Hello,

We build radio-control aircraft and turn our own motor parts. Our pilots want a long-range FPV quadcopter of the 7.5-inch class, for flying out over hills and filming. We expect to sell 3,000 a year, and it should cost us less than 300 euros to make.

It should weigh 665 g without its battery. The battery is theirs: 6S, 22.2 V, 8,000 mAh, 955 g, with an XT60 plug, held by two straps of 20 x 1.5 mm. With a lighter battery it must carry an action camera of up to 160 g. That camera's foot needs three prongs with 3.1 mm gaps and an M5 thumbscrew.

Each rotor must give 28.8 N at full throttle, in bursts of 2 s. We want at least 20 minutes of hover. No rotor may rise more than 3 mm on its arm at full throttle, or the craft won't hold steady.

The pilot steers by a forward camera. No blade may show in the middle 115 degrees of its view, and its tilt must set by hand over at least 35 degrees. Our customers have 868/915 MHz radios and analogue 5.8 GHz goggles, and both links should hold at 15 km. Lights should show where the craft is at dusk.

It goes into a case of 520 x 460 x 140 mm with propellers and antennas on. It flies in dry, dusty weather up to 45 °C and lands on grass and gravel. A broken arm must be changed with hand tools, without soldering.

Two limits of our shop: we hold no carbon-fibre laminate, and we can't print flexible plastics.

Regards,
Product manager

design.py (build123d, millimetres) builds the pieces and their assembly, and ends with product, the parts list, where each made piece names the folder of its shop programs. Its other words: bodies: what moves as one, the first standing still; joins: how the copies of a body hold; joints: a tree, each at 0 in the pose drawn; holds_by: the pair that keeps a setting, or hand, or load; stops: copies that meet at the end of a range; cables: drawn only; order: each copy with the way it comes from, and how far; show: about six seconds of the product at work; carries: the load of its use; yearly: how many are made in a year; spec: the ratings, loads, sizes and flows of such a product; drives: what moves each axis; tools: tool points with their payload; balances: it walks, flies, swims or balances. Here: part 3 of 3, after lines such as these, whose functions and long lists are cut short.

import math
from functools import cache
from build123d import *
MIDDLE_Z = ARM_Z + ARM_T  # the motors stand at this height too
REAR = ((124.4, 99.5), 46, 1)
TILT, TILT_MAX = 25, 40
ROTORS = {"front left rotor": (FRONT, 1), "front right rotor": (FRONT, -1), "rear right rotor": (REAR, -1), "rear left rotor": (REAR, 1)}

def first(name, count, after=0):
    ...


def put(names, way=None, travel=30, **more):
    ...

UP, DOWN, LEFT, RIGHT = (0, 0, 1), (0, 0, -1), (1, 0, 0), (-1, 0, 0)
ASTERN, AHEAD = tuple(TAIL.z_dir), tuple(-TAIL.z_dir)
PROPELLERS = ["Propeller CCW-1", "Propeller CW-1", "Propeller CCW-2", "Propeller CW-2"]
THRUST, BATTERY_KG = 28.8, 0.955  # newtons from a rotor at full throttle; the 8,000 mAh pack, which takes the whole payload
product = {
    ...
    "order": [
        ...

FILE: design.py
        # Capacitor, battery leads and motor leads are soldered to the top of the speed controller before the flight controller covers it.
        put("@speed controller", UP), put(first("Foam tape", 2), UP), put("Capacitor-1", UP), put(first("Front wire cover", 2) + first("Rear wire cover", 2), UP, 15), put("@flight controller", UP), put(first("Stack nut", 4), UP, 10),
        put(first("Spacer", 4), UP), put("Video transmitter-1", UP), put(first("Transmitter screw", 4), DOWN, 15),
        put(first("Filter spacer", 4), UP), put("Filter board-1", UP), put(first("Transmitter screw", 4, 4), UP, 15), put("Receiver-1", UP),
        put("@cage", UP, 40), put(first("Frame screw", 2, 2), DOWN, 15),
        # The lights' leads are soldered to their boards beforehand, and plugged in from above once the panels stand.
        put("@tail", UP, 40), put("@left panel", UP), put("@right panel", UP), put(first("Rear panel", 2), UP, 35),
        put("Top plate-1", UP, 20), put(first("Frame screw", 4, 4), UP, 15), put("@action mount", UP, 15), put(first("Mount screw", 4), UP, 15), put("Battery pad-1", UP, 10),
        put(["Antenna plug-1", "Video antenna-1"], ASTERN, 15), put(PROPELLERS, UP, 25), put(first("Propeller nut", 4), UP, 15),
    ],
    "show": [
        {"move": {"camera tilt": -TILT}, "seconds": 0.6},
        {"move": {"camera tilt": TILT_MAX - TILT}, "seconds": 0.8},
        {"move": {"camera tilt": 0, **dict(zip(ROTORS, (240, 240, 240, 240)))}, "seconds": 1, "steady": True},
        {"light": True, "move": dict(zip(ROTORS, (1320, 1320, 1320, 1320))), "seconds": 1.4, "steady": True},
        {"move": dict(zip(ROTORS, (2160, 2160, 2520, 2520))), "seconds": 1.2, "steady": True},
        {"move": dict(zip(ROTORS, (3240, 2880, 3600, 3240))), "seconds": 1.2, "steady": True},
    ],
    # Full thrust is listed on one rear arm, the longest; all four bear it
    "spec": {"grams": 665, "volts": 22.2, "loads": [{"on": "Rear arm-1", "newtons": THRUST, "way": list(UP), "at": [*REAR[0], MIDDLE_Z]}]},
}
